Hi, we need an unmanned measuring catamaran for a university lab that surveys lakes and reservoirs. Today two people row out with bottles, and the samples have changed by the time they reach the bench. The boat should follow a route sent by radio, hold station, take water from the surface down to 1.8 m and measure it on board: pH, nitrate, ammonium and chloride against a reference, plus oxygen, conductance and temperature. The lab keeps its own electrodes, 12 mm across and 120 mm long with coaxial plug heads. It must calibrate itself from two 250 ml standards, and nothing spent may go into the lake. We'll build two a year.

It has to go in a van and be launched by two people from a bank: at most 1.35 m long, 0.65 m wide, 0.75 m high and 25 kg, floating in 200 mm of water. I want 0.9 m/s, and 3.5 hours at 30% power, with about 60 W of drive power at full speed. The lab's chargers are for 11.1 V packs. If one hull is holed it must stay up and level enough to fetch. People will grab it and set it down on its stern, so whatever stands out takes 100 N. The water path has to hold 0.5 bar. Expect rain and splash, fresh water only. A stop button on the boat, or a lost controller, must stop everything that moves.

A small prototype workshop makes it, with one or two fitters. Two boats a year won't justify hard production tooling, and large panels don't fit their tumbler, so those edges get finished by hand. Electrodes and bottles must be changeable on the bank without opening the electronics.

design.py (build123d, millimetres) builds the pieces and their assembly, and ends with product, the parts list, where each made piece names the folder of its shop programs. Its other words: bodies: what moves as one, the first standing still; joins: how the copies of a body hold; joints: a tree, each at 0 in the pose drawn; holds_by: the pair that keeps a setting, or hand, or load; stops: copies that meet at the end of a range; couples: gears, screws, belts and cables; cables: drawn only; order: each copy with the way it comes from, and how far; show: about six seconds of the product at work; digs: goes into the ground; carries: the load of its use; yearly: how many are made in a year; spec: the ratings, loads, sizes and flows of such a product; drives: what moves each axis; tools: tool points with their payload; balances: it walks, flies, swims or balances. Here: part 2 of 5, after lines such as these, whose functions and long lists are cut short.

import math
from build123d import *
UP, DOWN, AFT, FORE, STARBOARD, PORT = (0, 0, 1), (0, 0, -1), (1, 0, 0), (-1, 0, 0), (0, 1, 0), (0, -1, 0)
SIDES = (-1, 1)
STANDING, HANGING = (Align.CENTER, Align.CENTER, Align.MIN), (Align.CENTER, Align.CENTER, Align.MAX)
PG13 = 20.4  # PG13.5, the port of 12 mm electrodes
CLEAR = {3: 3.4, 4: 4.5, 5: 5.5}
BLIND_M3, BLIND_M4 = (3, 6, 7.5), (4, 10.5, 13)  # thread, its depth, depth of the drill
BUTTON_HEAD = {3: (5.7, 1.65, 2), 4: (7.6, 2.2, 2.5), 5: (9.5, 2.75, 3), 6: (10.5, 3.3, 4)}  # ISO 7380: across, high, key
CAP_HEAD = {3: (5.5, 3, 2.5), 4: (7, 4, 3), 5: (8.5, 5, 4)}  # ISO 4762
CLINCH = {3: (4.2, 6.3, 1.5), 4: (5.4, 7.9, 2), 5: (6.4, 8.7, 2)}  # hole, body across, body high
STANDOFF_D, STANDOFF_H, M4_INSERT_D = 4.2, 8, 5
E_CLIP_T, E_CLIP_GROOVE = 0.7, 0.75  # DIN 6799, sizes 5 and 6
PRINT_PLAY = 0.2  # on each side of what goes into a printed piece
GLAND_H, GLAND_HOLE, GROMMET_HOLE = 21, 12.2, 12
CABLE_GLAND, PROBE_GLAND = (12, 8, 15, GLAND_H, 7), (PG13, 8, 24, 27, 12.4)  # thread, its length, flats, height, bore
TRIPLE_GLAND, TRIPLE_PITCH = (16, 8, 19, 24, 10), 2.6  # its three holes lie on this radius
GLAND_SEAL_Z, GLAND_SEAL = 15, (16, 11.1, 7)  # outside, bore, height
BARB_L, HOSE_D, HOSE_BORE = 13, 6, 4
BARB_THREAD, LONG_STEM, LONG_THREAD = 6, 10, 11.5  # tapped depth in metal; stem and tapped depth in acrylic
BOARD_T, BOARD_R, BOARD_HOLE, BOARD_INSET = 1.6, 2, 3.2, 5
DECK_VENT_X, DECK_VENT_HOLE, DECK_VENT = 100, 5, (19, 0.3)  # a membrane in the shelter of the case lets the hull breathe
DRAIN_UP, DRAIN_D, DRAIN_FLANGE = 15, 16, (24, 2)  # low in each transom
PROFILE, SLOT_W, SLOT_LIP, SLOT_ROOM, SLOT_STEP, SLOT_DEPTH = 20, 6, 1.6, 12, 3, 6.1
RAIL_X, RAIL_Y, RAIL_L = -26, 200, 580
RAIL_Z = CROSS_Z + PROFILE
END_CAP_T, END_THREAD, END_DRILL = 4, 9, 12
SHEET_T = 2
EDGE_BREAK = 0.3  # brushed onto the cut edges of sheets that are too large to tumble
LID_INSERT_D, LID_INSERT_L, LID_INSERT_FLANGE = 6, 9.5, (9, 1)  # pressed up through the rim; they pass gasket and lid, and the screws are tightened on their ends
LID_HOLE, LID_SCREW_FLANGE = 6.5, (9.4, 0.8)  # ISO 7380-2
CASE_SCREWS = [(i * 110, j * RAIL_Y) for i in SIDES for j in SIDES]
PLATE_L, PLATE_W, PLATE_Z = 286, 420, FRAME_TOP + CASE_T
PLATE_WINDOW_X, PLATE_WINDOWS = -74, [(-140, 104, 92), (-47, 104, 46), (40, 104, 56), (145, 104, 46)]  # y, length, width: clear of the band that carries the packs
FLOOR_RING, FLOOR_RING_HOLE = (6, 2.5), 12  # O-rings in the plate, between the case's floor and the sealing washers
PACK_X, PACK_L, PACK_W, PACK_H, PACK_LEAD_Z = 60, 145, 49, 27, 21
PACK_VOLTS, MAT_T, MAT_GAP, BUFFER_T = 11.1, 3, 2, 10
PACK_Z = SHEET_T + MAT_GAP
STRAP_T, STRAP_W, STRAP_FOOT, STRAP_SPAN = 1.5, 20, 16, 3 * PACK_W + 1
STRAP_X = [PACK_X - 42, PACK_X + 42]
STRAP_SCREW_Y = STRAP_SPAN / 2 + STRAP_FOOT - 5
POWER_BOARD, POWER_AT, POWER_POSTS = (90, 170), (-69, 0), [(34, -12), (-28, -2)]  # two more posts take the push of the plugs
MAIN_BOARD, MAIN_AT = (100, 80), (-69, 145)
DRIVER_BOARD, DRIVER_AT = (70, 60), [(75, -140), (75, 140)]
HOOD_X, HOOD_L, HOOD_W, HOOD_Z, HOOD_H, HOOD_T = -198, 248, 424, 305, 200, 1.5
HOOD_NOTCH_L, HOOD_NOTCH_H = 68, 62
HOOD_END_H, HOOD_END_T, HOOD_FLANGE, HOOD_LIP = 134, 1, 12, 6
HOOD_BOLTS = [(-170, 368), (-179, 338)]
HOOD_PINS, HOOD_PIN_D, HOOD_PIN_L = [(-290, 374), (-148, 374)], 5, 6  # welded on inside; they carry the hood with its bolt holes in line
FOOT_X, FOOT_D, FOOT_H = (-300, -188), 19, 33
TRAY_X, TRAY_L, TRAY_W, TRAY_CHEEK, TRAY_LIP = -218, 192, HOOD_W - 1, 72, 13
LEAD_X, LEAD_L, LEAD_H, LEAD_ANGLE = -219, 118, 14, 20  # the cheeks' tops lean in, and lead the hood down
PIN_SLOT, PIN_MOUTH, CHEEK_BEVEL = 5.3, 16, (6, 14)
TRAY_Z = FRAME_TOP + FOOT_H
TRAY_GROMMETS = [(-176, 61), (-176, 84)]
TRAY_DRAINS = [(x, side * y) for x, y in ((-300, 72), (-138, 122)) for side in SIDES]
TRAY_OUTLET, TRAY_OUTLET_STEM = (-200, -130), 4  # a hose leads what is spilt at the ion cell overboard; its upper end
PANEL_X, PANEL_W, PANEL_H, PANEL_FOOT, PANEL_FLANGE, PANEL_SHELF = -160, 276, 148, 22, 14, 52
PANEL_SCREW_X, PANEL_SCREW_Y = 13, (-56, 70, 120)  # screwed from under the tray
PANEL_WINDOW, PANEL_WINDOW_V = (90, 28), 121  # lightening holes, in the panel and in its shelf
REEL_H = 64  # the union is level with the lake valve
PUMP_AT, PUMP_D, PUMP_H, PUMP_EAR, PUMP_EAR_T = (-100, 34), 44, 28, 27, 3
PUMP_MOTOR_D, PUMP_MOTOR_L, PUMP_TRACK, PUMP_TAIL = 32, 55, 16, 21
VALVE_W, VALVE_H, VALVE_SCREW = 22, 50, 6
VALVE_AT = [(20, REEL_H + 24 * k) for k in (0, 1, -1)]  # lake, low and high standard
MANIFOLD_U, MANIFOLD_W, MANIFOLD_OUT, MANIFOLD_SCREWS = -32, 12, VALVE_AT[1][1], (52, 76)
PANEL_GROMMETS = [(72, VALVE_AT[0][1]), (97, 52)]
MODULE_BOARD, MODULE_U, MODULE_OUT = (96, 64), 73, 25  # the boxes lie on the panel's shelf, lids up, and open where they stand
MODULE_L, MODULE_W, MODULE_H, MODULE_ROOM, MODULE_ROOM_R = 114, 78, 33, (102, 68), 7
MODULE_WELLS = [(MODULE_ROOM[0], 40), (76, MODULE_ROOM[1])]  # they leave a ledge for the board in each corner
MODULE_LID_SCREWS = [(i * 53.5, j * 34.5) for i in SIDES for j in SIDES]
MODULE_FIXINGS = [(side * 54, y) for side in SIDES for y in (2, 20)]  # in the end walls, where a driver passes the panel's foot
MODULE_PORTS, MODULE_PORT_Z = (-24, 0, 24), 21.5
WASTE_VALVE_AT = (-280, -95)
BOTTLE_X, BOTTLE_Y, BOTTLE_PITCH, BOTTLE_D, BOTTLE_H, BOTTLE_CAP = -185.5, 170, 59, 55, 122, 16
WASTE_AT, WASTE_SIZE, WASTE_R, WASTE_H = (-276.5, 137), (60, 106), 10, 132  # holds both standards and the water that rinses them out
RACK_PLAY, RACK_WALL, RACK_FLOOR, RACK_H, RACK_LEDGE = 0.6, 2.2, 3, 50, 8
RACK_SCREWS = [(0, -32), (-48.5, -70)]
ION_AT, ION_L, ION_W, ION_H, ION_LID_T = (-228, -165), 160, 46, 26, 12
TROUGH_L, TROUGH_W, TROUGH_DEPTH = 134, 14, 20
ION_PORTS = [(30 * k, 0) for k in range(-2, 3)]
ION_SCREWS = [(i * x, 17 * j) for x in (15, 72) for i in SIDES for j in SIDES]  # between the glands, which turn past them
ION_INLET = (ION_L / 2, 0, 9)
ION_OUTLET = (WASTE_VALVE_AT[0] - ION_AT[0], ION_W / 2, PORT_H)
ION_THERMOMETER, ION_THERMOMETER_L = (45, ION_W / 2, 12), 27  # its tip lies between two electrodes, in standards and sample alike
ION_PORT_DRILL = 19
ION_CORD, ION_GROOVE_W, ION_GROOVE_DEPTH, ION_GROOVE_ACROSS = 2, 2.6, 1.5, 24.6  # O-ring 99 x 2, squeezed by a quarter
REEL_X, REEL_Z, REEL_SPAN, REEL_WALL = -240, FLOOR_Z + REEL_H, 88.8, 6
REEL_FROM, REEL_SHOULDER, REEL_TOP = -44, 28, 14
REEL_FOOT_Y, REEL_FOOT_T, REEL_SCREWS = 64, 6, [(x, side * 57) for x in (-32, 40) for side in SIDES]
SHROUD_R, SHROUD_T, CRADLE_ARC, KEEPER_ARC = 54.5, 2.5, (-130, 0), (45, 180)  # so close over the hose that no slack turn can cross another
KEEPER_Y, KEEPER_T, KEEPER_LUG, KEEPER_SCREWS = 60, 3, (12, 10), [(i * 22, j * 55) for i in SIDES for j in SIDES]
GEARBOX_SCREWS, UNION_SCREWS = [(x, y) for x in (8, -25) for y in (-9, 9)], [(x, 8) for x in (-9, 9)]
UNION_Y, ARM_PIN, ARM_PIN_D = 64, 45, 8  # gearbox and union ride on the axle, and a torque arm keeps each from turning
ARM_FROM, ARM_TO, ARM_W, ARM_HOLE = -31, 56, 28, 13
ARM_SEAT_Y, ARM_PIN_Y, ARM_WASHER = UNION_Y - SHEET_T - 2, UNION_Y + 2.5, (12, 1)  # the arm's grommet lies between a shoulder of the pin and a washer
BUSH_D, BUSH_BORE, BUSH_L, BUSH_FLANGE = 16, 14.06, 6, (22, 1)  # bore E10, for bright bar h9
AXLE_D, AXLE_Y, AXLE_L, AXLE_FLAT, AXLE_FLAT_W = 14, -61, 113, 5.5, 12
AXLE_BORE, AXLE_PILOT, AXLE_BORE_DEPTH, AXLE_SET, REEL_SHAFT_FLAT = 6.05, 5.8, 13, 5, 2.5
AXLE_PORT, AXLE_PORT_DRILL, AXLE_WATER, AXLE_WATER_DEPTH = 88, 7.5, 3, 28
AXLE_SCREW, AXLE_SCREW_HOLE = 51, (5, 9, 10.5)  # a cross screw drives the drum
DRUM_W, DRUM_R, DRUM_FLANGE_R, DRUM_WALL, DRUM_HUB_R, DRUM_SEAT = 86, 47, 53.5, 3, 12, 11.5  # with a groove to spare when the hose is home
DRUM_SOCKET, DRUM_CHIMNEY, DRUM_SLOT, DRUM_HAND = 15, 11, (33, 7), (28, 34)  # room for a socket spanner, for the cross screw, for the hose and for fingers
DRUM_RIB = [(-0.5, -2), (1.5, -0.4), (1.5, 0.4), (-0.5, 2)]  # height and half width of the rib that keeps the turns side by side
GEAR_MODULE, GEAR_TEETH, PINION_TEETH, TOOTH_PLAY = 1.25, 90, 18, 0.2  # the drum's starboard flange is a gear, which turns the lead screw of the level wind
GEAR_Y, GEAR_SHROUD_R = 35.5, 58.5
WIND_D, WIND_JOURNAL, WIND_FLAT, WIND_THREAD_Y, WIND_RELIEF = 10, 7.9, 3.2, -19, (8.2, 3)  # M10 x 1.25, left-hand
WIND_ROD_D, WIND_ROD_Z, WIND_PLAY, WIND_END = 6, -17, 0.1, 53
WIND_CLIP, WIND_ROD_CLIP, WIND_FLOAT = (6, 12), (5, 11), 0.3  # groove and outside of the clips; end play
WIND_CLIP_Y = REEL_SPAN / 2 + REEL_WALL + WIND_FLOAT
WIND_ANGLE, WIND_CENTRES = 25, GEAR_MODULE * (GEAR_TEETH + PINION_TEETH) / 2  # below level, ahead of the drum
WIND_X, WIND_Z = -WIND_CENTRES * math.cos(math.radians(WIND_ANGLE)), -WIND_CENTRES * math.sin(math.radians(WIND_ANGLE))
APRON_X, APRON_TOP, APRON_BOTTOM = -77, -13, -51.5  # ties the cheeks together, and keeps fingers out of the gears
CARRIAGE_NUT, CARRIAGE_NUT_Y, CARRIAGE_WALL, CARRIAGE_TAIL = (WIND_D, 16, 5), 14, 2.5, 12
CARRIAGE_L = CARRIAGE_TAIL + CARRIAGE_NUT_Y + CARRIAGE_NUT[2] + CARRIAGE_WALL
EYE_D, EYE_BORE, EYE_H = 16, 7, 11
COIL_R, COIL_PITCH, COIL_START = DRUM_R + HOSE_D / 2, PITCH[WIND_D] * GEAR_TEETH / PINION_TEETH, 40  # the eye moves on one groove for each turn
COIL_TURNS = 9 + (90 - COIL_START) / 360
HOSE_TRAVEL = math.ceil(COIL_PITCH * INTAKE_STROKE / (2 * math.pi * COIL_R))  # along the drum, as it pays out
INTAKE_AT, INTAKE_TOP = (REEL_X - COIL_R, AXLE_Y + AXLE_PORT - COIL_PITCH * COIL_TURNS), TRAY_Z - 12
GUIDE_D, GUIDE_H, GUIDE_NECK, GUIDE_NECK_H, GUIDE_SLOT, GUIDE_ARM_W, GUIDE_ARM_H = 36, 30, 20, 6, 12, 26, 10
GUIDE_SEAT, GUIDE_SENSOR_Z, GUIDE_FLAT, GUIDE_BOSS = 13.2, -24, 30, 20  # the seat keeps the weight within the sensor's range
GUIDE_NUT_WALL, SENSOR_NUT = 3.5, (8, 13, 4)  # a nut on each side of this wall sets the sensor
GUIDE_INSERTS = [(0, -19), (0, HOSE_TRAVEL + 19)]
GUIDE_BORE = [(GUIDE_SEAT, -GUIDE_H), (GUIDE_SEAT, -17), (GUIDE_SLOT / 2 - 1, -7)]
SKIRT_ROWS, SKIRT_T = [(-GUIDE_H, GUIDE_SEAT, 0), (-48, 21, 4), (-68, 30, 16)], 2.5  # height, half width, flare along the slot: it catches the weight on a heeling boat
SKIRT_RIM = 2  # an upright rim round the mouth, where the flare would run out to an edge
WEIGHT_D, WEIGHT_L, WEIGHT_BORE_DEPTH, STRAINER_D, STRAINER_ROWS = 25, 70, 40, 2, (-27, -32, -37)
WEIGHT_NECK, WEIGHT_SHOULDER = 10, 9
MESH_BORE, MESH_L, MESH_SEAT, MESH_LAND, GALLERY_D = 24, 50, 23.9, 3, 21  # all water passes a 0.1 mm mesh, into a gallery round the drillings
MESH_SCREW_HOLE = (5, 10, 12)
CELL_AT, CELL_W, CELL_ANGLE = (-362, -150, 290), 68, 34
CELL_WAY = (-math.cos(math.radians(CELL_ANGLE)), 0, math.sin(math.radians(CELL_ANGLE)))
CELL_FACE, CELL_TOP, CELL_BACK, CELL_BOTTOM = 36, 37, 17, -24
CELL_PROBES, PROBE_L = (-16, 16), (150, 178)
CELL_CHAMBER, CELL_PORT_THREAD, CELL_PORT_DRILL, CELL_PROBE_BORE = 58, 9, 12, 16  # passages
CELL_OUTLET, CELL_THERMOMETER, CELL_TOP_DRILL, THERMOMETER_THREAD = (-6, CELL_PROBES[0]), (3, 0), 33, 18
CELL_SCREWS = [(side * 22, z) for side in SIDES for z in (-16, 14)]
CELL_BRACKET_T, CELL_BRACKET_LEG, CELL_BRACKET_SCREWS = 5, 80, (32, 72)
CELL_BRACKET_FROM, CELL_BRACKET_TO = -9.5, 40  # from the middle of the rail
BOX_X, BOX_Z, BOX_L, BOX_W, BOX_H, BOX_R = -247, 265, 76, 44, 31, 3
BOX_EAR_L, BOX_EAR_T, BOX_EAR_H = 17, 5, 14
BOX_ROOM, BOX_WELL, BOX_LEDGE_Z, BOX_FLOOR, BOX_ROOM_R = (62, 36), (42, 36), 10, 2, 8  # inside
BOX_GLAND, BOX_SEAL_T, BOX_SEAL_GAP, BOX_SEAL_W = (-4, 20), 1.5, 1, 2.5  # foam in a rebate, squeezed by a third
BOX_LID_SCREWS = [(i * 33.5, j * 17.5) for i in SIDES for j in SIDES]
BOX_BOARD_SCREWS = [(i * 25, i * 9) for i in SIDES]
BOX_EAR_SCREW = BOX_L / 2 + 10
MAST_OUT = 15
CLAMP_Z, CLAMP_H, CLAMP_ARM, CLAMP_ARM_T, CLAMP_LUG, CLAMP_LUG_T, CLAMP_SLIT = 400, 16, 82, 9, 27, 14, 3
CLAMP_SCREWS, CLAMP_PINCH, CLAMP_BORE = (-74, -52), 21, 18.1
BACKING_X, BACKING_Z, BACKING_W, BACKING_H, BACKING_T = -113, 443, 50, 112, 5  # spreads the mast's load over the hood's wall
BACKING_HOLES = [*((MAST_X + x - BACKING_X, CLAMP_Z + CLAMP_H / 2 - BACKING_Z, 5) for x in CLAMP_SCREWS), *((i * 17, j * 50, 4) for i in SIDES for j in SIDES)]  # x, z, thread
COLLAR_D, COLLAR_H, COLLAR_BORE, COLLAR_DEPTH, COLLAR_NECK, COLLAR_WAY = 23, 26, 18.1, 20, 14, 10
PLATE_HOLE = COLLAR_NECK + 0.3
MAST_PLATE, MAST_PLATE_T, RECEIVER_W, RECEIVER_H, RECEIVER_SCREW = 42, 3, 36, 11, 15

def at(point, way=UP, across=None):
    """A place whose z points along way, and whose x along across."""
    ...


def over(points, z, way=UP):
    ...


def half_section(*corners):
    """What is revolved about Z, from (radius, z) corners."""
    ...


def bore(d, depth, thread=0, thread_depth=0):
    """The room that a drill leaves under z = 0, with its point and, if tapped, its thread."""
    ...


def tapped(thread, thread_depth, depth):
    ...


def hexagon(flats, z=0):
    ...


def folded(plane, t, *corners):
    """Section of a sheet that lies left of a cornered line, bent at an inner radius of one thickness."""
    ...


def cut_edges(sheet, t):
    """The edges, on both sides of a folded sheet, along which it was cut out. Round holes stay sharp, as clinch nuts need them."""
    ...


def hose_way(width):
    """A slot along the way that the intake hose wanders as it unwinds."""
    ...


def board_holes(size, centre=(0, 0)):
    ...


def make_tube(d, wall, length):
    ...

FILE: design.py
CASE_BOARD_SCREWS = [*board_holes(POWER_BOARD, POWER_AT), *((POWER_AT[0] + x, POWER_AT[1] + y) for x, y in POWER_POSTS),
                     *board_holes(MAIN_BOARD, MAIN_AT), *(p for centre in DRIVER_AT for p in board_holes(DRIVER_BOARD, centre))]
STRAP_SCREWS = [(x, side * STRAP_SCREW_Y) for x in STRAP_X for side in SIDES]
STANDOFFS = CASE_BOARD_SCREWS + STRAP_SCREWS


def make_equipment_plate():
    with BuildPart() as plate:
        with BuildSketch():
            RectangleRounded(PLATE_L, PLATE_W, 8)
            for y, *size in PLATE_WINDOWS:
                with Locations((PLATE_WINDOW_X, y)):
                    RectangleRounded(*size, 8, mode=Mode.SUBTRACT)
        extrude(amount=SHEET_T)
        with Locations(CASE_SCREWS):
            Hole(FLOOR_RING_HOLE / 2)
        with Locations(STANDOFFS):
            Hole(STANDOFF_D / 2)
    return plate.part


def make_battery_mat():
    with BuildPart() as mat:
        with BuildSketch():
            RectangleRounded(PACK_L, 3 * PACK_W, 5)
        extrude(amount=MAT_T)
    return mat.part


def make_battery_buffer():
    with BuildPart() as buffer:
        with BuildSketch():
            RectangleRounded(BUFFER_T, 3 * PACK_W, 2)
        extrude(amount=BUFFER_T)
    return buffer.part


def make_battery_strap():
    half, top = STRAP_SPAN / 2, PACK_Z + PACK_H - STANDOFF_H
    with BuildPart() as strap:
        extrude(folded(Plane.YZ, STRAP_T, (-half - STRAP_FOOT, 0), (-half, 0), (-half, top), (half, top), (half, 0), (half + STRAP_FOOT, 0)), STRAP_W / 2, both=True)
        fillet([e for e in strap.edges().filter_by(Axis.Z) if abs(e.center().Y) > STRAP_SCREW_Y], 3)
        with GridLocations(0, 2 * STRAP_SCREW_Y, 1, 2):
            Hole(CLEAR[3] / 2)
    return strap.part


def make_board(size, posts=()):
    with BuildPart() as board:
        with BuildSketch():
            RectangleRounded(*size, BOARD_R)
        extrude(amount=BOARD_T)
        with Locations([*board_holes(size), *posts]):
            Hole(BOARD_HOLE / 2)
    return board.part


# Hood and wet tray

def make_hood(brushed=True):
    half = HOOD_W / 2 + HOOD_T
    with BuildPart() as hood:
        extrude(folded(Plane.YZ, HOOD_T, (half, 0), (half, HOOD_H), (-half, HOOD_H), (-half, 0)), HOOD_L / 2, both=True)
        with BuildSketch(Plane.XZ):
            with Locations((HOOD_L / 2, 0)):
                RectangleRounded(2 * HOOD_NOTCH_L, 2 * HOOD_NOTCH_H, 3)
            with Locations([(x - HOOD_X, z - HOOD_Z) for x, z in HOOD_BOLTS]):
                Circle(CLEAR[5] / 2)
        extrude(amount=half, both=True, mode=Mode.SUBTRACT)
        fillet([e for e in hood.edges().filter_by(Axis.Y) if e.center().Z < HOOD_NOTCH_H + 1 and (e.center().Z < 1 or e.center().X > HOOD_L / 2 - 1)], 2)
        for x, z, d in BACKING_HOLES:
            with Locations(at((BACKING_X + x - HOOD_X, half, BACKING_Z + z - HOOD_Z), STARBOARD)):
                Hole(CLEAR[d] / 2, 2 * HOOD_T)
        if brushed:
            chamfer(cut_edges(hood, HOOD_T), EDGE_BREAK)
    return hood.part


def make_hood_end(brushed=True):
    half, relief = HOOD_W / 2, 2 * HOOD_T + 1
    with BuildPart() as end:
        extrude(folded(Plane.XZ.offset(relief), HOOD_END_T, (-half, HOOD_FLANGE), (-half, 0), (half, 0), (half, HOOD_FLANGE)), HOOD_END_H - 2 * relief)
        extrude(folded(Plane.YZ, HOOD_END_T, (-HOOD_END_H, HOOD_LIP), (-HOOD_END_H, 0), (0, 0), (0, HOOD_FLANGE)), half - relief, both=True)
        if brushed:
            chamfer(cut_edges(end, HOOD_END_T), EDGE_BREAK)
    return end.part


FEET = [(x, side * RAIL_Y) for x in FOOT_X for side in SIDES]
GUIDE_SCREWS = [(INTAKE_AT[0] + x, INTAKE_AT[1] + y) for x, y in GUIDE_INSERTS]
WASTE_VALVE_SCREWS = [(WASTE_VALVE_AT[0] + side * VALVE_SCREW, WASTE_VALVE_AT[1]) for side in SIDES]
ION_BOLTS = [(ION_AT[0] + x, ION_AT[1] + y) for x, y in ION_SCREWS]
REEL_BOLTS = [(REEL_X + x, y) for x, y in REEL_SCREWS]
PANEL_BOLTS = [(PANEL_X + PANEL_SCREW_X, y) for y in PANEL_SCREW_Y]
RACK_BOLTS = [(BOTTLE_X + x, BOTTLE_Y + y) for x, y in RACK_SCREWS]
TRAY_NUTS = ION_BOLTS + REEL_BOLTS + RACK_BOLTS


def make_wet_tray(brushed=True):
    long, wide, relief = TRAY_L / 2, TRAY_W / 2, 2 * SHEET_T + 1
    knee, lean = TRAY_CHEEK + relief, math.radians(LEAD_ANGLE)
    tip = (wide - LEAD_H * math.sin(lean), knee + LEAD_H * math.cos(lean))
    with BuildPart() as tray:
        extrude(folded(Plane.YZ, SHEET_T, (-wide, TRAY_CHEEK), (-wide, 0), (wide, 0), (wide, TRAY_CHEEK)), long - relief, both=True)
        fillet(tray.edges().filter_by(Axis.Y).group_by(Axis.Z)[-1].group_by(Axis.X)[-1], 5)
        with BuildSketch(Plane.XZ):
            with Locations((relief - long, TRAY_CHEEK)):
                Polygon((0, 0), (0, -CHEEK_BEVEL[1]), (CHEEK_BEVEL[0], 0), align=None)
            for x, z in HOOD_PINS:  # forks, in which the hood's pins settle
                with Locations((x - TRAY_X, z - TRAY_Z + (PIN_SLOT - HOOD_PIN_D) / 2)):
                    top = TRAY_Z + TRAY_CHEEK - z
                    Circle(PIN_SLOT / 2)
                    Polygon((-PIN_SLOT / 2, 0), (PIN_SLOT / 2, 0), (PIN_SLOT / 2, 2), (PIN_MOUTH / 2, top), (-PIN_MOUTH / 2, top), (-PIN_SLOT / 2, 2), align=None)
        extrude(amount=wide, both=True, mode=Mode.SUBTRACT)
        for corners in (((wide, TRAY_CHEEK), (wide, knee), tip), ((-tip[0], tip[1]), (-wide, knee), (-wide, TRAY_CHEEK))):
            extrude(folded(Plane.YZ.offset(LEAD_X - TRAY_X), SHEET_T, *corners), LEAD_L / 2, both=True)
        extrude(folded(Plane.XZ, SHEET_T, (-long, TRAY_LIP), (-long, 0), (long, 0), (long, TRAY_LIP)), wide - relief, both=True)
        for places, d in ((FEET, CLEAR[5]), (TRAY_NUTS, CLINCH[4][0]), (GUIDE_SCREWS + PANEL_BOLTS, CLEAR[4]), (WASTE_VALVE_SCREWS, CLEAR[3]), (TRAY_GROMMETS, GROMMET_HOLE), (TRAY_DRAINS, 6),
                          ([TRAY_OUTLET], CLINCH[5][0])):
            with Locations([(x - TRAY_X, y) for x, y in places]):
                Hole(d / 2, 2 * SHEET_T)
        with BuildSketch():
            with Locations((INTAKE_AT[0] - TRAY_X, INTAKE_AT[1])):
                add(hose_way(GUIDE_NECK + 3 * PRINT_PLAY))
        extrude(amount=SHEET_T, mode=Mode.SUBTRACT)
        with Locations([at((x - TRAY_X, 0, z - TRAY_Z), STARBOARD) for x, z in HOOD_BOLTS]):
            Hole(CLINCH[5][0] / 2)
        if brushed:
            chamfer(cut_edges(tray, SHEET_T), EDGE_BREAK)
    return tray.part


FOOT_OUTLINE = [(FOOT_D / 2 - 1, 0), (FOOT_D / 2, 1), (FOOT_D / 2, FOOT_H - 1), (FOOT_D / 2 - 1, FOOT_H)]


def make_tray_foot():
    with BuildPart() as foot:
        revolve(half_section((0, 0), *FOOT_OUTLINE, (0, FOOT_H)), Axis.Z)
        Hole(CLEAR[5] / 2)
    return foot.part


MODULE_SCREWS = [at((side * MODULE_U + x, PANEL_H - SHEET_T, MODULE_OUT + y), PORT) for side in SIDES for x, y in MODULE_FIXINGS]
PUMP_SCREWS = [(PUMP_AT[0] + side * PUMP_EAR, PUMP_AT[1]) for side in SIDES]
VALVE_SCREWS = [*((u + side * VALVE_SCREW, v) for u, v in VALVE_AT for side in SIDES), *((MANIFOLD_U, v) for v in MANIFOLD_SCREWS)]


def make_pump_panel():
    half, relief = PANEL_W / 2, 2 * SHEET_T + 1
    with BuildPart() as panel:
        extrude(folded(Plane.XZ.offset(relief - PANEL_H), SHEET_T, (-half, PANEL_FLANGE), (-half, 0), (half, 0), (half, PANEL_FLANGE)), PANEL_H - 2 * relief)
        extrude(folded(Plane.YZ, SHEET_T, (0, PANEL_FOOT), (0, 0), (PANEL_H, 0), (PANEL_H, PANEL_SHELF)), half - relief, both=True)
        for places, d in ((PUMP_SCREWS, CLINCH[3][0]), (VALVE_SCREWS, CLEAR[3]), (PANEL_GROMMETS, GROMMET_HOLE), ([PUMP_AT], PUMP_MOTOR_D + 1)):
            with Locations(places):
                Hole(d / 2, 2 * SHEET_T)
        for plane, v in ((Plane.XY, PANEL_WINDOW_V), (Plane.XZ.offset(-PANEL_H), PANEL_SHELF / 2)):
            with BuildSketch(plane):
                with Locations([(side * MODULE_U, v) for side in SIDES]):
                    RectangleRounded(*PANEL_WINDOW, 8)
            extrude(amount=SHEET_T, mode=Mode.SUBTRACT)
        with Locations(MODULE_SCREWS):
            Hole(CLEAR[3] / 2, 2 * SHEET_T)
        with Locations([at((y, 0, PANEL_SCREW_X), STARBOARD) for y in PANEL_SCREW_Y]):
            Hole(CLINCH[4][0] / 2, 2 * SHEET_T)
    return panel.part


def gasket_rebate(room, r):
    return *(side + 2 * BOX_SEAL_W for side in room), r + BOX_SEAL_W


def make_module_box():
    with BuildPart() as box:
        with BuildSketch():
            RectangleRounded(MODULE_L, MODULE_W, BOX_R)
        extrude(amount=MODULE_H)
        for size, floor in ((gasket_rebate(MODULE_ROOM, MODULE_ROOM_R), MODULE_H - BOX_SEAL_GAP), ((*MODULE_ROOM, MODULE_ROOM_R), BOX_LEDGE_Z), *(((*well, MODULE_ROOM_R), BOX_FLOOR) for well in MODULE_WELLS)):
            with BuildSketch(Plane.XY.offset(floor)):
                RectangleRounded(*size)
            extrude(amount=MODULE_H, mode=Mode.SUBTRACT)
        with Locations(over(MODULE_LID_SCREWS, MODULE_H), over(board_holes(MODULE_BOARD), BOX_LEDGE_Z), over(MODULE_FIXINGS, 0, DOWN)):
            add(tapped(*BLIND_M3), mode=Mode.SUBTRACT)
        with Locations([at((x, -MODULE_W / 2, MODULE_PORT_Z), PORT) for x in MODULE_PORTS]):
            Hole(TRIPLE_GLAND[0] / 2, MODULE_W / 2)
    return box.part


def make_box_lid(length, width, screws):
    with BuildPart() as lid:
        with BuildSketch():
            RectangleRounded(length, width, BOX_R)
        extrude(amount=SHEET_T)
        with Locations(screws):
            Hole(CLEAR[3] / 2)
    return lid.part


def make_box_gasket(room, r):
    with BuildPart() as gasket:
        with BuildSketch():
            RectangleRounded(*gasket_rebate(room, r))
            RectangleRounded(*room, r, mode=Mode.SUBTRACT)
        extrude(amount=BOX_SEAL_T)
    return gasket.part


def rack_plan(grow):
    """Round the three bottles, further out by grow."""
    with BuildSketch() as plan:
        with GridLocations(BOTTLE_PITCH, 0, 2, 1):
            Circle(BOTTLE_D / 2 + grow)
        with Locations((WASTE_AT[0] - BOTTLE_X, WASTE_AT[1] - BOTTLE_Y)):
            RectangleRounded(*(side + 2 * grow for side in WASTE_SIZE), WASTE_R + grow)
    return plan.sketch


def make_bottle_rack():
    with BuildPart() as rack:
        with BuildSketch():
            for screw, toward in zip(RACK_SCREWS, (STARBOARD, FORE)):
                SlotCenterPoint(Vector(screw) + Vector(toward) * 8, screw, 16)
        extrude(amount=RACK_FLOOR)
        extrude(rack_plan(RACK_PLAY + RACK_WALL), RACK_H)
        extrude(Pos(0, 0, RACK_FLOOR) * rack_plan(RACK_PLAY), RACK_H, mode=Mode.SUBTRACT)
        chamfer([edge for mouth in rack.faces().sort_by(Axis.Z)[-1].inner_wires() for edge in mouth.edges()], 0.6)
        extrude(rack_plan(-RACK_LEDGE), RACK_FLOOR, mode=Mode.SUBTRACT)
        with Locations(RACK_SCREWS):
            Hole(CLEAR[4] / 2, RACK_FLOOR)
    return rack.part


# Cells and meter box

def make_ion_cell():
    with BuildPart() as cell:
        with BuildSketch():
            RectangleRounded(ION_L, ION_W, 4)
        extrude(amount=ION_H)
        with BuildSketch(Plane.XY.offset(ION_H)):
            SlotOverall(TROUGH_L, TROUGH_W)
        extrude(amount=-TROUGH_DEPTH, mode=Mode.SUBTRACT)
        with BuildSketch(Plane.XY.offset(ION_H)):
            SlotCenterToCenter(TROUGH_L - TROUGH_W, ION_GROOVE_ACROSS + ION_GROOVE_W)
            SlotCenterToCenter(TROUGH_L - TROUGH_W, ION_GROOVE_ACROSS - ION_GROOVE_W, mode=Mode.SUBTRACT)
        extrude(amount=-ION_GROOVE_DEPTH, mode=Mode.SUBTRACT)
        with Locations(ION_SCREWS):
            Hole(CLEAR[4] / 2)
        with Locations(at(ION_INLET, AFT), at(ION_OUTLET, STARBOARD)):
            add(tapped(5, LONG_THREAD, ION_PORT_DRILL), mode=Mode.SUBTRACT)
        with Locations(at(ION_THERMOMETER, STARBOARD)):
            Hole(4, ION_W / 2)
    return cell.part


def make_ion_cell_lid():
    with BuildPart() as lid:
        with BuildSketch():
            RectangleRounded(ION_L, ION_W, 4)
        extrude(amount=ION_LID_T)
        with Locations(ION_PORTS):
            Hole(PG13 / 2)
        with Locations(ION_SCREWS):
            Hole(CLEAR[4] / 2)
    return lid.part


def make_ion_cell_seal():
    with BuildSketch() as groove:
        SlotCenterToCenter(TROUGH_L - TROUGH_W, ION_GROOVE_ACROSS)
    path = groove.wire()
    with BuildPart() as ring:
        with BuildSketch(Plane(path @ 0, z_dir=path % 0)):
            Circle(ION_CORD / 2)
        sweep(path=path)
    return ring.part


def cell_port(y):
    return at((CELL_WAY[0] * CELL_FACE, y, CELL_WAY[2] * CELL_FACE), CELL_WAY, (CELL_WAY[2], 0, -CELL_WAY[0]))


def make_meter_cell():
    cosine, sine = -CELL_WAY[0], CELL_WAY[2]
    chin = (-CELL_FACE * cosine - 16 * sine, CELL_FACE * sine - 16 * cosine)
    with BuildPart() as cell:
        with BuildSketch(Plane.XZ) as side:
            Polygon((CELL_BACK, CELL_BOTTOM), (CELL_BACK, CELL_TOP), ((CELL_TOP * sine - CELL_FACE) / cosine, CELL_TOP), chin, (-18, CELL_BOTTOM), align=None)
            fillet(side.vertices(), 2)
        extrude(amount=CELL_W / 2, both=True)
        with Locations(at((0, CELL_W / 2, 0), STARBOARD)):
            add(tapped(PG13, CELL_PORT_THREAD, CELL_CHAMBER), mode=Mode.SUBTRACT)
        with Locations([cell_port(y) for y in CELL_PROBES]):
            add(tapped(PG13, CELL_PORT_THREAD, CELL_PORT_DRILL), mode=Mode.SUBTRACT)
            add(bore(CELL_PROBE_BORE, CELL_FACE), mode=Mode.SUBTRACT)
        with Locations((*CELL_OUTLET, CELL_TOP)):
            add(tapped(5, LONG_THREAD, CELL_TOP_DRILL), mode=Mode.SUBTRACT)
        with Locations((*CELL_THERMOMETER, CELL_TOP)):
            add(tapped(8, THERMOMETER_THREAD, CELL_TOP_DRILL), mode=Mode.SUBTRACT)
        with Locations([at((CELL_BACK, y, z), AFT) for y, z in CELL_SCREWS]):
            add(tapped(*BLIND_M4), mode=Mode.SUBTRACT)
    return cell.part


CELL_BRACKET_AT = (CELL_AT[0] + CELL_BACK, PROFILE / 2 - RAIL_Y, RAIL_Z)


def make_cell_bracket():
    with BuildPart() as bracket:
        with BuildSketch(Plane.XY.offset(CELL_BRACKET_FROM)):
            Rectangle(CELL_BRACKET_LEG, CELL_BRACKET_T, align=Align.MIN)
            Rectangle(CELL_BRACKET_T, CELL_BRACKET_LEG, align=Align.MIN)
        extrude(amount=CELL_BRACKET_TO - CELL_BRACKET_FROM)
        with Locations([at((x, 0, 0), STARBOARD) for x in CELL_BRACKET_SCREWS]):
            Hole(CLEAR[5] / 2)
        with Locations([at((0, CELL_AT[1] + y - CELL_BRACKET_AT[1], CELL_AT[2] + z - RAIL_Z), AFT) for y, z in CELL_SCREWS]):
            Hole(CLEAR[4] / 2)
    return bracket.part


def make_meter_box():
    with BuildPart() as box:
        with BuildSketch():
            RectangleRounded(BOX_L, BOX_W, BOX_R)
        extrude(amount=BOX_H)
        with BuildSketch() as foot:  # ears on the rail
            RectangleRounded(BOX_L, BOX_W, BOX_R)
            with Locations((0, (BOX_W - BOX_EAR_T) / 2)):
                RectangleRounded(BOX_L + 2 * BOX_EAR_L, BOX_EAR_T, 1)
            fillet([foot.vertices().sort_by_distance((side * BOX_L / 2, BOX_W / 2 - BOX_EAR_T, 0))[0] for side in SIDES], 4.5)
        extrude(amount=BOX_EAR_H)
        for size, floor in ((gasket_rebate(BOX_ROOM, BOX_ROOM_R), BOX_H - BOX_SEAL_GAP), ((*BOX_ROOM, BOX_ROOM_R), BOX_LEDGE_Z), ((*BOX_WELL, BOX_ROOM_R), BOX_FLOOR)):
            with BuildSketch(Plane.XY.offset(floor)):
                RectangleRounded(*size)
            extrude(amount=BOX_H, mode=Mode.SUBTRACT)
        with Locations([(x, y, BOX_H) for x, y in BOX_LID_SCREWS], [(x, y, BOX_LEDGE_Z) for x, y in BOX_BOARD_SCREWS]):
            add(tapped(*BLIND_M3), mode=Mode.SUBTRACT)
        with Locations(at((0, *BOX_GLAND), AFT)):
            Hole(6)
        with Locations([at((side * BOX_EAR_SCREW, 0, RAIL_Z - BOX_Z), STARBOARD) for side in SIDES]):
            Hole(CLEAR[5] / 2)
    return box.part


# Reel and intake

def gear_outline(teeth, first):
    """Involute teeth of 20 degrees; first: the angle at which one of them stands."""
    pitch = GEAR_MODULE * teeth / 2
    base, root, tip = pitch * math.cos(math.radians(20)), pitch - 1.25 * GEAR_MODULE, pitch + GEAR_MODULE
    start = max(base, root - 0.2)

    def involute(r):
        angle = math.acos(min(base / r, 1))
        return math.tan(angle) - angle

    def flank(r, side):
        half = (math.pi * GEAR_MODULE / 2 - TOOTH_PLAY) / (2 * pitch) + involute(pitch) - involute(r)
        return r * math.cos(half), side * r * math.sin(half)

    with BuildSketch() as tooth:
        with BuildLine():
            for side in SIDES:
                Spline(*(flank(start + (tip - start) * k / 4, side) for k in range(5)))
            Line(flank(tip, -1), flank(tip, 1))
            Polyline(flank(start, -1), flank(root - 1, -1), flank(root - 1, 1), flank(start, 1))
        make_face()
    with BuildSketch() as gear:
        Circle(root)
        with PolarLocations(0, teeth, first):
            add(tooth.sketch)
    return gear.sketch

def shroud(start, end, half):
    """A piece of the shell round the drum and its gear, between two angles from aft."""
    inside = [(SHROUD_R, -half), (SHROUD_R, GEAR_Y - 1.5), (GEAR_SHROUD_R, GEAR_Y - 1.5), (GEAR_SHROUD_R, half)]
    outside = [(r + SHROUD_T, y if abs(y) == half else y - SHROUD_T) for r, y in inside]
    with BuildPart() as shell:
        with BuildSketch(Plane.XY.rotated((0, -start, 0))):
            Polygon(*outside, *inside[::-1], align=None)
        revolve(axis=Axis((0, 0, 0), PORT), revolution_arc=end - start)
    return shell.part


WIND_HOLES = [((WIND_X, side * (REEL_SPAN / 2 + REEL_WALL), z), (0, side, 0), d + WIND_PLAY)
              for side, journal in zip(SIDES, (WIND_D, WIND_JOURNAL)) for z, d in ((WIND_Z, journal), (WIND_Z + WIND_ROD_Z, WIND_ROD_D))]


def make_reel_frame():
    inner, outer, back = REEL_SPAN / 2, REEL_SPAN / 2 + REEL_WALL, GEAR_SHROUD_R + SHROUD_T
    with BuildPart() as frame:
        with BuildSketch(Plane.XZ.offset(inner)):
            Polygon((REEL_FROM, -REEL_H), (back, -REEL_H), (back, 0), (REEL_SHOULDER, REEL_TOP), (-REEL_SHOULDER, REEL_TOP),
                    (WIND_X, APRON_TOP), (APRON_X, APRON_TOP), (APRON_X, APRON_BOTTOM), (REEL_FROM, APRON_BOTTOM), align=None)
        extrude(amount=REEL_WALL, dir=PORT)
        with Locations([(x, -outer, -REEL_H) for x, _ in REEL_SCREWS[::2]]):
            Box(16, REEL_FOOT_Y - outer, REEL_FOOT_T, align=(Align.CENTER, Align.MAX, Align.MIN))
        with Locations([(x, -outer, REEL_TOP) for x, _ in KEEPER_SCREWS[::2]]):
            Box(KEEPER_LUG[0], KEEPER_Y - outer, KEEPER_LUG[1], align=(Align.CENTER, Align.MAX, Align.MAX))
        with Locations(at((0, -outer, -ARM_PIN), PORT)):  # pin of the torque arm
            Cone(ARM_PIN_D, ARM_WASHER[0] / 2, ARM_SEAT_Y - outer, align=STANDING)
            Cylinder(ARM_PIN_D / 2, ARM_PIN_Y - outer, align=STANDING)
        chamfer(frame.faces().sort_by(Axis.Y)[0].edges(), 0.5)
        with Locations(at((0, -ARM_PIN_Y, -ARM_PIN), PORT)):
            Hole(M4_INSERT_D / 2, 8)
        mirror(about=Plane.XZ)
        add(shroud(*CRADLE_ARC, inner))
        with Locations((APRON_X, 0, APRON_BOTTOM)):
            Box(SHROUD_T, REEL_SPAN, APRON_TOP - APRON_BOTTOM, align=(Align.MIN, Align.CENTER, Align.MIN))
        for point, way, d in WIND_HOLES:
            with Locations(at(point, way)):
                Hole(d / 2, REEL_WALL)
        with Locations([at((0, side * inner, 0), (0, -side, 0)) for side in SIDES]):
            Cylinder(BUSH_D / 2, REEL_WALL, align=HANGING, mode=Mode.SUBTRACT)
        with Locations([(0, y, -SHROUD_R) for y in (-24, 0, 24)], (0, (GEAR_Y + DRUM_W / 2) / 2, -GEAR_SHROUD_R)):  # drains
            Hole(4, 2 * SHROUD_T)
        with Locations(over(REEL_SCREWS, REEL_FOOT_T - REEL_H)):
            Hole(CLEAR[4] / 2, REEL_FOOT_T)
        with Locations(over(KEEPER_SCREWS, REEL_TOP)):
            Hole(M4_INSERT_D / 2, KEEPER_LUG[1])
    return frame.part


def make_reel_keeper():
    inner, start = REEL_SPAN / 2, math.radians(KEEPER_ARC[0])
    with BuildPart() as keeper:
        add(shroud(*KEEPER_ARC, inner + KEEPER_T))
        for side, r in zip(SIDES, (SHROUD_R + SHROUD_T, GEAR_SHROUD_R + SHROUD_T)):
            with BuildSketch(Plane.XZ.offset(-side * inner)):
                Polygon((-r, REEL_TOP), (REEL_SHOULDER, REEL_TOP), (r * math.cos(start), r * math.sin(start)), (r * math.cos(start), r), (-r, r), align=None)
                Circle(r - SHROUD_T / 2, mode=Mode.INTERSECT)
            extrude(amount=KEEPER_T, dir=(0, side, 0))
            with Locations((0, side * (inner + KEEPER_Y) / 2, REEL_TOP)):
                Box(2 * REEL_SHOULDER, KEEPER_Y - inner, KEEPER_T, align=STANDING)
        with Locations(over(KEEPER_SCREWS, REEL_TOP)):
            Hole(CLEAR[4] / 2, KEEPER_T)
    return keeper.part


def clip_groove(d, groove):
    return [(d / 2, WIND_CLIP_Y), (groove / 2, WIND_CLIP_Y), (groove / 2, WIND_CLIP_Y + E_CLIP_GROOVE), (d / 2, WIND_CLIP_Y + E_CLIP_GROOVE)]


def shaft_end(d, side=1):
    return [(d / 2, side * (WIND_END - 0.3)), (d / 2 - 0.3, side * WIND_END)]


WIND_SHOULDER = [(WIND_D / 2, GEAR_Y - 0.4), (WIND_D / 2 - 0.4, GEAR_Y), (WIND_JOURNAL / 2, GEAR_Y)]


def make_lead_screw():
    relief, wide = WIND_RELIEF
    run_out = [(WIND_D / 2, WIND_THREAD_Y - wide), (relief / 2, WIND_THREAD_Y - wide), (relief / 2, WIND_THREAD_Y), (WIND_D / 2, WIND_THREAD_Y)]
    with BuildPart() as screw:
        revolve(half_section((0, -WIND_END), *shaft_end(WIND_D, -1)[::-1], *run_out, *WIND_SHOULDER, *clip_groove(WIND_JOURNAL, WIND_CLIP[0]), *shaft_end(WIND_JOURNAL), (0, WIND_END)), Axis.Z)
        with Locations((WIND_FLAT, 0, GEAR_Y)):  # flat for the pinion
            Box(WIND_D, WIND_D, WIND_END, align=(Align.MIN, Align.CENTER, Align.MIN), mode=Mode.SUBTRACT)
    return screw.part


def make_wind_rod():
    end = [*clip_groove(WIND_ROD_D, WIND_ROD_CLIP[0]), *shaft_end(WIND_ROD_D), (0, WIND_END)]
    with BuildPart() as rod:
        revolve(half_section(*((r, -z) for r, z in end[::-1]), *end), Axis.Z)
    return rod.part


def make_wind_pinion():
    with BuildPart() as pinion:
        extrude(gear_outline(PINION_TEETH, 180 / PINION_TEETH), DRUM_W / 2 - GEAR_Y)
        Cylinder(WIND_JOURNAL / 2 + 3, REEL_SPAN / 2 - WIND_FLOAT - GEAR_Y, align=STANDING)
        with BuildSketch():
            Circle(WIND_JOURNAL / 2 + WIND_PLAY)
            with Locations((WIND_FLAT + WIND_PLAY, 0)):
                Rectangle(WIND_D, WIND_D, align=(Align.MIN, Align.CENTER), mode=Mode.SUBTRACT)
        extrude(amount=WIND_END - GEAR_Y, mode=Mode.SUBTRACT)
    return pinion.part


def make_wind_carriage():
    """Slides on the rod, and holds the hose in line with its groove. The lead screw is its y axis, and the eye lies at y = 0."""
    _, flats, high = CARRIAGE_NUT
    nut, eye = Plane.XZ.offset(-CARRIAGE_NUT_Y - high / 2), (-COIL_R - WIND_X, 0, WIND_ROD_Z)
    with BuildPart() as carriage:
        with BuildSketch(nut):
            with Locations((0, WIND_D / 2 + CARRIAGE_WALL)):
                RectangleRounded(flats + 2 * CARRIAGE_WALL, flats + 2 * CARRIAGE_WALL + 2, 4, align=(Align.CENTER, Align.MAX))
        extrude(amount=high / 2 + CARRIAGE_WALL, both=True)
        with Locations(at((0, -CARRIAGE_TAIL, WIND_ROD_Z), STARBOARD)):
            Cylinder(WIND_ROD_D / 2 + CARRIAGE_WALL, CARRIAGE_L, align=STANDING)
        with Locations(eye):
            Cylinder(EYE_D / 2, EYE_H)
            Box(eye[0], EYE_D - 2, EYE_H - 2, align=(Align.MAX, Align.CENTER, Align.CENTER))
            Hole(EYE_BORE / 2)
        fillet(carriage.edges(Select.LAST).filter_by(GeomType.CIRCLE), 3)  # bell mouths
        with BuildSketch(nut):  # the nut drops in from above
            RegularPolygon(flats / 2 + PRINT_PLAY, 6, major_radius=False, rotation=30)
            Rectangle(flats + 2 * PRINT_PLAY, flats, align=(Align.CENTER, Align.MIN))
        extrude(amount=high / 2 + PRINT_PLAY, both=True, mode=Mode.SUBTRACT)
        for z, r in ((0, WIND_D / 2 + 2 * PRINT_PLAY), (WIND_ROD_Z, (WIND_ROD_D + WIND_PLAY) / 2)):
            with Locations(at((0, 0, z), STARBOARD)):
                Hole(r)
            chamfer(carriage.edges(Select.LAST).filter_by(GeomType.CIRCLE).sort_by(Axis.Y)[0], 0.5)
    return carriage.part


def make_torque_arm():
    with BuildPart() as arm:
        with BuildSketch():
            with Locations((ARM_FROM, 0)):
                RectangleRounded(ARM_TO - ARM_FROM, ARM_W, 5, align=(Align.MIN, Align.CENTER))
        extrude(amount=SHEET_T)
        Hole(ARM_HOLE / 2)
        with Locations(GEARBOX_SCREWS):
            Hole(CLEAR[3] / 2)
        with Locations((ARM_PIN, 0)):
            Hole(GROMMET_HOLE / 2)
    return arm.part


AXLE_OUTLINE = [(AXLE_D / 2 - 1, 0), (AXLE_D / 2, 1), (AXLE_D / 2, AXLE_L - 1), (AXLE_D / 2 - 1, AXLE_L)]


def make_reel_axle():
    with BuildPart() as axle:
        revolve(half_section((0, 0), *AXLE_OUTLINE, (0, AXLE_L)), Axis.Z)
        with Locations(at((0, 0, 0), DOWN)):
            add(bore(AXLE_PILOT, AXLE_BORE_DEPTH + 1, AXLE_BORE, AXLE_BORE_DEPTH), mode=Mode.SUBTRACT)
        with Locations(at((0, 0, AXLE_SET), AFT)):  # the set screw bears on the flat of the motor's shaft
            Cylinder(1.5, AXLE_D, align=STANDING, mode=Mode.SUBTRACT)
        with Locations(at((AXLE_D / 2, 0, AXLE_SCREW), AFT)):
            add(tapped(*AXLE_SCREW_HOLE), mode=Mode.SUBTRACT)
        with Locations((0, 0, AXLE_L)):  # waterway, from the union's stem to the hose's fitting
            add([tapped(5, BARB_THREAD, AXLE_PORT_DRILL), bore(AXLE_WATER, AXLE_WATER_DEPTH)], mode=Mode.SUBTRACT)
        with Locations(at((AXLE_FLAT, 0, AXLE_PORT), AFT, UP)):
            Box(AXLE_FLAT_W, AXLE_D, AXLE_D, align=STANDING, mode=Mode.SUBTRACT)
            add(tapped(5, BARB_THREAD, AXLE_PORT_DRILL), mode=Mode.SUBTRACT)
    return axle.part


COIL_ON_DRUM = at((0, 0, AXLE_Y + AXLE_PORT), DOWN, (math.cos(math.radians(COIL_START)), -math.sin(math.radians(COIL_START)), 0))


def drum_rib():
    with BuildPart() as rib:
        with BuildLine():
            Helix(COIL_PITCH, COIL_PITCH * (COIL_TURNS + 0.5), DRUM_R, (0, 0, COIL_PITCH / 2))
        sweep(half_section(*((DRUM_R + high, COIL_PITCH / 2 + along) for high, along in DRUM_RIB)), is_frenet=True)
    return rib.part


def make_reel_drum():
    half, inner, port = DRUM_W / 2, DRUM_W / 2 - DRUM_WALL, AXLE_Y + AXLE_PORT
    seat = at((DRUM_SEAT, 0, AXLE_Y + AXLE_SCREW), AFT)
    with BuildPart() as drum:
        revolve(half_section((0, -half), (DRUM_FLANGE_R, -half), (DRUM_FLANGE_R, -inner), (DRUM_R, -inner), (DRUM_R, half), (0, half)), Axis.Z)
        extrude(Pos(0, 0, GEAR_Y) * gear_outline(GEAR_TEETH, -90 - WIND_ANGLE), half - GEAR_Y)
        revolve(half_section((DRUM_HUB_R, -inner), (DRUM_R - DRUM_WALL, -inner), (DRUM_R - DRUM_WALL, inner), (DRUM_HUB_R, inner)), Axis.Z, mode=Mode.SUBTRACT)
        with Locations(seat * Pos(0, 0, -3)):
            Cylinder(DRUM_CHIMNEY / 2 + 2, DRUM_R - DRUM_SEAT + 1.5, align=STANDING)
        with BuildSketch():
            Circle(AXLE_D / 2 + PRINT_PLAY)
            with PolarLocations(34, 3, 120, 180):  # let powder and water out
                Circle(5)
        extrude(amount=half, both=True, mode=Mode.SUBTRACT)
        with BuildSketch(Plane.XY.offset(inner)):
            with Locations((DRUM_HUB_R + 1, -4)):
                RectangleRounded(*DRUM_HAND, 10, align=(Align.MIN, Align.CENTER))
        extrude(amount=DRUM_WALL, mode=Mode.SUBTRACT)
        with Locations(COIL_ON_DRUM):
            add(drum_rib())
        with Locations(seat):
            Cylinder(DRUM_CHIMNEY / 2, DRUM_R, align=STANDING, mode=Mode.SUBTRACT)
            Hole(CLEAR[5] / 2, DRUM_SEAT)
        with Locations(at((AXLE_FLAT - 1, 0, port), AFT)):
            Cylinder(DRUM_SOCKET / 2, DRUM_R, align=STANDING, mode=Mode.SUBTRACT)
        with Locations((DRUM_HUB_R + 1, 0, port)):
            Box(DRUM_R, *DRUM_SLOT, align=(Align.MIN, Align.MAX, Align.CENTER), mode=Mode.SUBTRACT)
    return drum.part


def make_intake_hose():
    with BuildPart() as hose:
        with BuildLine():
            coil = Helix(COIL_PITCH, COIL_PITCH * COIL_TURNS, COIL_R)
        with BuildSketch(Plane(coil @ 0, z_dir=coil % 0)):
            Circle(HOSE_D / 2)
            Circle(HOSE_BORE / 2, mode=Mode.SUBTRACT)
        sweep(is_frenet=True)
    return hose.part


def skirt(grow):
    with BuildPart() as funnel:
        for z, half, flare in SKIRT_ROWS:
            with BuildSketch(Plane((0, flare, z), STARBOARD, UP)):
                Ellipse(half + flare + grow, half + grow)
        loft(ruled=True)
    return funnel.part


def make_hose_guide():
    with BuildPart() as guide:
        Cylinder(GUIDE_D / 2, GUIDE_H, align=HANGING)
        add(skirt(SKIRT_T))
        extrude(guide.faces().sort_by(Axis.Z)[0], SKIRT_RIM, UP)
        extrude(hose_way(GUIDE_NECK - 2), SKIRT_ROWS[-1][0] + 4)  # walls of the slot, down to the skirt
        with Locations((0, 0, GUIDE_SENSOR_Z)):
            Box(GUIDE_FLAT, GUIDE_BOSS, GUIDE_BOSS, align=(Align.MIN, Align.CENTER, Align.CENTER))
        with BuildSketch():
            SlotCenterPoint((0, HOSE_TRAVEL / 2), GUIDE_INSERTS[1], GUIDE_ARM_W)
        extrude(amount=-GUIDE_ARM_H)
        extrude(hose_way(GUIDE_NECK), GUIDE_NECK_H)  # lines the tray's slot
        add(skirt(0), mode=Mode.SUBTRACT)
        revolve(half_section((0, -GUIDE_H), *GUIDE_BORE, (0, GUIDE_BORE[-1][1])), Axis.Z, mode=Mode.SUBTRACT)
        extrude(hose_way(GUIDE_SLOT), SKIRT_ROWS[-1][0], both=True, mode=Mode.SUBTRACT)
        fillet(guide.faces().sort_by(Axis.Z)[-1].inner_wires()[0].edges(), 2)  # the hose meets no edge
        with Locations(at((0, 0, GUIDE_SENSOR_Z), AFT)):
            Cylinder(4 + PRINT_PLAY, GUIDE_FLAT, align=STANDING, mode=Mode.SUBTRACT)
        with Locations((GUIDE_FLAT - GUIDE_NUT_WALL, 8, GUIDE_SENSOR_Z)):  # pocket of the inner nut
            Box(SENSOR_NUT[2] + 2 * PRINT_PLAY, GUIDE_BOSS, SENSOR_NUT[1] + 2 * PRINT_PLAY, align=(Align.MAX, Align.MAX, Align.CENTER), mode=Mode.SUBTRACT)
        with Locations(GUIDE_INSERTS):
            Cylinder(M4_INSERT_D / 2, GUIDE_ARM_H - 2, align=HANGING, mode=Mode.SUBTRACT)
    return guide.part


WEIGHT_STEM = [(MESH_SEAT / 2 - 0.5, -WEIGHT_L), (MESH_SEAT / 2, 0.5 - WEIGHT_L), (MESH_SEAT / 2, MESH_L - WEIGHT_L), (WEIGHT_D / 2, MESH_L - WEIGHT_L)]
WEIGHT_TOP = [(WEIGHT_D / 2, -WEIGHT_SHOULDER), (WEIGHT_NECK / 2, 0)]
GALLERY = (MESH_LAND - WEIGHT_L, MESH_L - MESH_LAND - WEIGHT_L)
STRAINER_HOLES = [((GALLERY_D / 2 * c, GALLERY_D / 2 * s, z), (c, s, 0)) for z in STRAINER_ROWS for c, s in ((1, 0), (0, 1), (-1, 0), (0, -1))]


def make_intake_weight():
    low, high = GALLERY
    with BuildPart() as weight:
        revolve(half_section((0, -WEIGHT_L), *WEIGHT_STEM, *WEIGHT_TOP, (0, 0)), Axis.Z)
        revolve(half_section((GALLERY_D / 2, low), (WEIGHT_D / 2, low), (WEIGHT_D / 2, high), (GALLERY_D / 2, high)), Axis.Z, mode=Mode.SUBTRACT)
        add(tapped(5, BARB_THREAD, WEIGHT_BORE_DEPTH), mode=Mode.SUBTRACT)
        with Locations(at((0, 0, -WEIGHT_L), DOWN)):
            add(tapped(*MESH_SCREW_HOLE), mode=Mode.SUBTRACT)
        with Locations([at(point, way) for point, way in STRAINER_HOLES]):
            Hole(STRAINER_D / 2, GALLERY_D / 2 - 1)
    return weight.part


# Mast

def clamp_plan():
    with BuildSketch() as plan:
        Circle(MAST_OUT - 1)
        with Locations((4, -MAST_OUT)):
            RectangleRounded(CLAMP_ARM + 4, CLAMP_ARM_T, 2, align=(Align.MAX, Align.MIN))
        RectangleRounded(CLAMP_LUG, CLAMP_LUG_T, 2, align=(Align.MIN, Align.CENTER))
        offset(amount=3.5)  # round inside corners for the cutter
        offset(amount=-3.5)
    return plan.sketch


def make_mast_clamp():
    with BuildPart() as clamp:
        with BuildSketch():
            add(clamp_plan())
            Circle(CLAMP_BORE / 2, mode=Mode.SUBTRACT)
            Rectangle(2 * CLAMP_LUG, CLAMP_SLIT, align=(Align.MIN, Align.CENTER), mode=Mode.SUBTRACT)
        extrude(amount=CLAMP_H)
        with Locations([at((x, 0, CLAMP_H / 2), STARBOARD) for x in CLAMP_SCREWS]):
            Hole(CLEAR[5] / 2)
        with Locations(at((CLAMP_PINCH, 0, CLAMP_H / 2), STARBOARD)):
            Hole(CLEAR[4] / 2)
    return clamp.part


def make_mast_backing():
    with BuildPart() as backing:
        Box(BACKING_W, BACKING_T, BACKING_H)
        for x, z, d in BACKING_HOLES:
            with Locations(at((x, 0, z), STARBOARD)):
                Hole(d / 2)
    return backing.part


COLLAR_OUTLINE = [(COLLAR_D / 2 - 0.5, 0), (COLLAR_D / 2, 0.5), (COLLAR_D / 2, COLLAR_H), (COLLAR_NECK / 2, COLLAR_H), (COLLAR_NECK / 2, COLLAR_H + MAST_PLATE_T - 0.5)]
COLLAR_INSIDE = [(COLLAR_BORE / 2 + 0.5, 0), (COLLAR_BORE / 2, 0.5), (COLLAR_BORE / 2, COLLAR_DEPTH), (COLLAR_WAY / 2, COLLAR_DEPTH), (COLLAR_WAY / 2, COLLAR_OUTLINE[-1][1])]


def make_mast_collar():
    with BuildPart() as collar:
        revolve(half_section(*COLLAR_OUTLINE, *COLLAR_INSIDE[::-1]), Axis.Z)
    return collar.part


def make_mast_plate():
    with BuildPart() as plate:
        with BuildSketch():
            RectangleRounded(MAST_PLATE, MAST_PLATE, 4)
        extrude(amount=MAST_PLATE_T)
        Hole(PLATE_HOLE / 2)
        with GridLocations(2 * RECEIVER_SCREW, 0, 2, 1):
            Hole(CLEAR[3] / 2)
    return plate.part


# Bought fasteners

def shank(d, length):
    return [(0, -length), (0.38 * d, -length), (d / 2, 0.12 * d - length), (d / 2, 0)]


def make_button_screw(d, length):
    across, high, key = BUTTON_HEAD[d]
    with BuildPart() as screw:
        with BuildSketch(Plane.XZ):
            with BuildLine():
                Polyline((0, high), *shank(d, length), (across / 2, 0), (across / 2, 0.15 * high))
                RadiusArc((across / 2, 0.15 * high), (0.2 * across, high), -0.55 * across)
                Line((0.2 * across, high), (0, high))
            make_face()
        revolve(axis=Axis.Z)
        extrude(hexagon(key, 0.4 * high), high, mode=Mode.SUBTRACT)
    return screw.part


def make_lid_screw():
    flange, t = LID_SCREW_FLANGE
    with BuildPart() as screw:
        add(make_button_screw(4, 10))
        Cylinder(flange / 2, t, align=STANDING)
    return screw.part


def make_cap_screw(d, length):
    across, high, key = CAP_HEAD[d]
    with BuildPart() as screw:
        revolve(half_section(*shank(d, length), (across / 2, 0), (across / 2, 0.9 * high), (0.45 * across, high), (0, high)), Axis.Z)
        extrude(hexagon(key, 0.45 * high), high, mode=Mode.SUBTRACT)
    return screw.part


def make_set_screw(d, length):
    with BuildPart() as screw:
        revolve(half_section(*shank(d, length), (0, 0)), Axis.Z)
        extrude(hexagon(d / 2), -0.39 * length, mode=Mode.SUBTRACT)
    return screw.part


def make_nut(d, flats, high, collar=0):
    with BuildPart() as nut:
        revolve(half_section((0, 0), (flats / 2, 0), (0.58 * flats, 0.06 * flats), (0.58 * flats, high - 0.06 * flats), (flats / 2, high), (0, high)), Axis.Z)
        extrude(hexagon(flats), high, mode=Mode.INTERSECT)
        if collar:
            with Locations((0, 0, high)):
                Cone(0.47 * flats, 0.42 * flats, collar, align=STANDING)
        Hole(d / 2)
    return nut.part


def make_clinch_nut(d):
    hole, across, high = CLINCH[d]
    with BuildPart() as nut:
        revolve(half_section((d / 2, -0.9), (hole / 2, -0.9), (hole / 2, 0), (across / 2, 0), (across / 2, high), (d / 2, high)), Axis.Z)
    return nut.part


def make_sleeve(d, hole, length):
    return make_tube(d, (d - hole) / 2, length)


def make_o_ring(inside, cord):
    with BuildPart() as ring:
        Torus((inside + cord) / 2, cord / 2)
    return ring.part


def make_e_clip(groove, outside):
    with BuildPart() as clip:
        add(make_sleeve(outside, groove, E_CLIP_T))
        Box(outside, 0.85 * groove, outside, align=(Align.MIN, Align.CENTER, Align.CENTER), mode=Mode.SUBTRACT)
    return clip.part


def make_insert(d, length):
    with BuildPart() as insert:
        Cylinder(d / 2 + 0.5, length, align=HANGING)
        Hole(d / 2)
    return insert.part


def make_lid_insert():
    flange, t = LID_INSERT_FLANGE
    with BuildPart() as insert:
        Cylinder(flange / 2, t, align=STANDING)
        Cylinder(LID_INSERT_D / 2, LID_INSERT_L, align=HANGING)
        Hole(2)
    return insert.part


def make_hood_pin():
    with BuildPart() as pin:
        Cylinder(HOOD_PIN_D / 2, HOOD_PIN_L, align=STANDING)
        chamfer(pin.edges().group_by(Axis.Z)[-1], 1)
    return pin.part


def make_drain_socket():
    with BuildPart() as socket:
        Cylinder(DRAIN_FLANGE[0] / 2, DRAIN_FLANGE[1], align=STANDING)
        Cylinder(DRAIN_D / 2, 8, align=HANGING)
        Hole(6)
    return socket.part


def make_drain_plug():
    with BuildPart() as plug:
        revolve(half_section(*shank(12, 9), (9, 0), (9, 2), (8, 3), (0, 3)), Axis.Z)
        with Locations((0, 0, 1)):  # slot for a coin
            Box(14, 2.5, 2, align=STANDING, mode=Mode.SUBTRACT)
    return plug.part


def make_deck_vent():
    with BuildPart() as patch:
        Cylinder(DECK_VENT[0] / 2, DECK_VENT[1], align=STANDING)
    return patch.part


def make_breather():
    with BuildPart() as vent:
        revolve(half_section(*shank(12, 10), (8, 0), (8, 8), (7, 9), (0, 9)), Axis.Z)
        extrude(hexagon(17), 4)
        with Locations((0, 0, 7)):
            Cylinder(3.5, 17, align=HANGING, mode=Mode.SUBTRACT)
            with PolarLocations(0, 3, 0, 180):
                Box(17, 3, 2, align=HANGING, mode=Mode.SUBTRACT)
    return vent.part


def make_slot_nut():
    with BuildPart() as nut:
        with BuildSketch(Plane.YZ):
            Polygon((-5, 0), (-5, -2.1), (-4, -3.1), (4, -3.1), (5, -2.1), (5, 0), align=None)
        extrude(amount=2.9, both=True)
        with BuildSketch() as neck:
            Rectangle(5.8, 5.8)
            fillet([v for v in neck.vertices() if v.X * v.Y > 0], 2.6)
        extrude(amount=1.3)
        Hole(2.5)
    return nut.part


def make_end_cap():
    with BuildPart() as cap:
        with BuildSketch():
            RectangleRounded(PROFILE, PROFILE, 1.5)
        extrude(amount=END_CAP_T)
        chamfer(cap.faces().sort_by(Axis.Z)[-1].edges(), 0.8)
        Hole(CLEAR[5] / 2)
    return cap.part


def make_gland(thread, thread_l, flats, high, way):
    with BuildPart() as gland:
        revolve(half_section((0, -thread_l), (thread / 2 - 0.7, -thread_l), (thread / 2, 0.7 - thread_l), (thread / 2, 0), (0, 0)), Axis.Z)
        Cylinder(0.48 * flats, high, align=STANDING)
        fillet(gland.edges().group_by(Axis.Z)[-1], 0.2 * flats)
        extrude(hexagon(flats), 0.24 * high)
        extrude(hexagon(flats, 0.3 * high), 0.34 * high)
        Hole(way / 2)
    return gland.part


def make_probe_gland():
    with BuildPart() as gland:
        add(make_gland(*PROBE_GLAND))
        with Locations((0, 0, GLAND_SEAL_Z)):
            Cylinder(GLAND_SEAL[0] / 2, GLAND_SEAL[2], align=STANDING, mode=Mode.SUBTRACT)
    return gland.part


def make_grommet():
    with BuildPart() as grommet:
        revolve(half_section((4, 2), (7.4, 2), (8, 1.2), (8, 0), (6, 0), (6, -SHEET_T), (7, -SHEET_T), (7, -SHEET_T - 0.6), (5.6, -SHEET_T - 2.5), (4, -SHEET_T - 2.5)), Axis.Z)
    return grommet.part
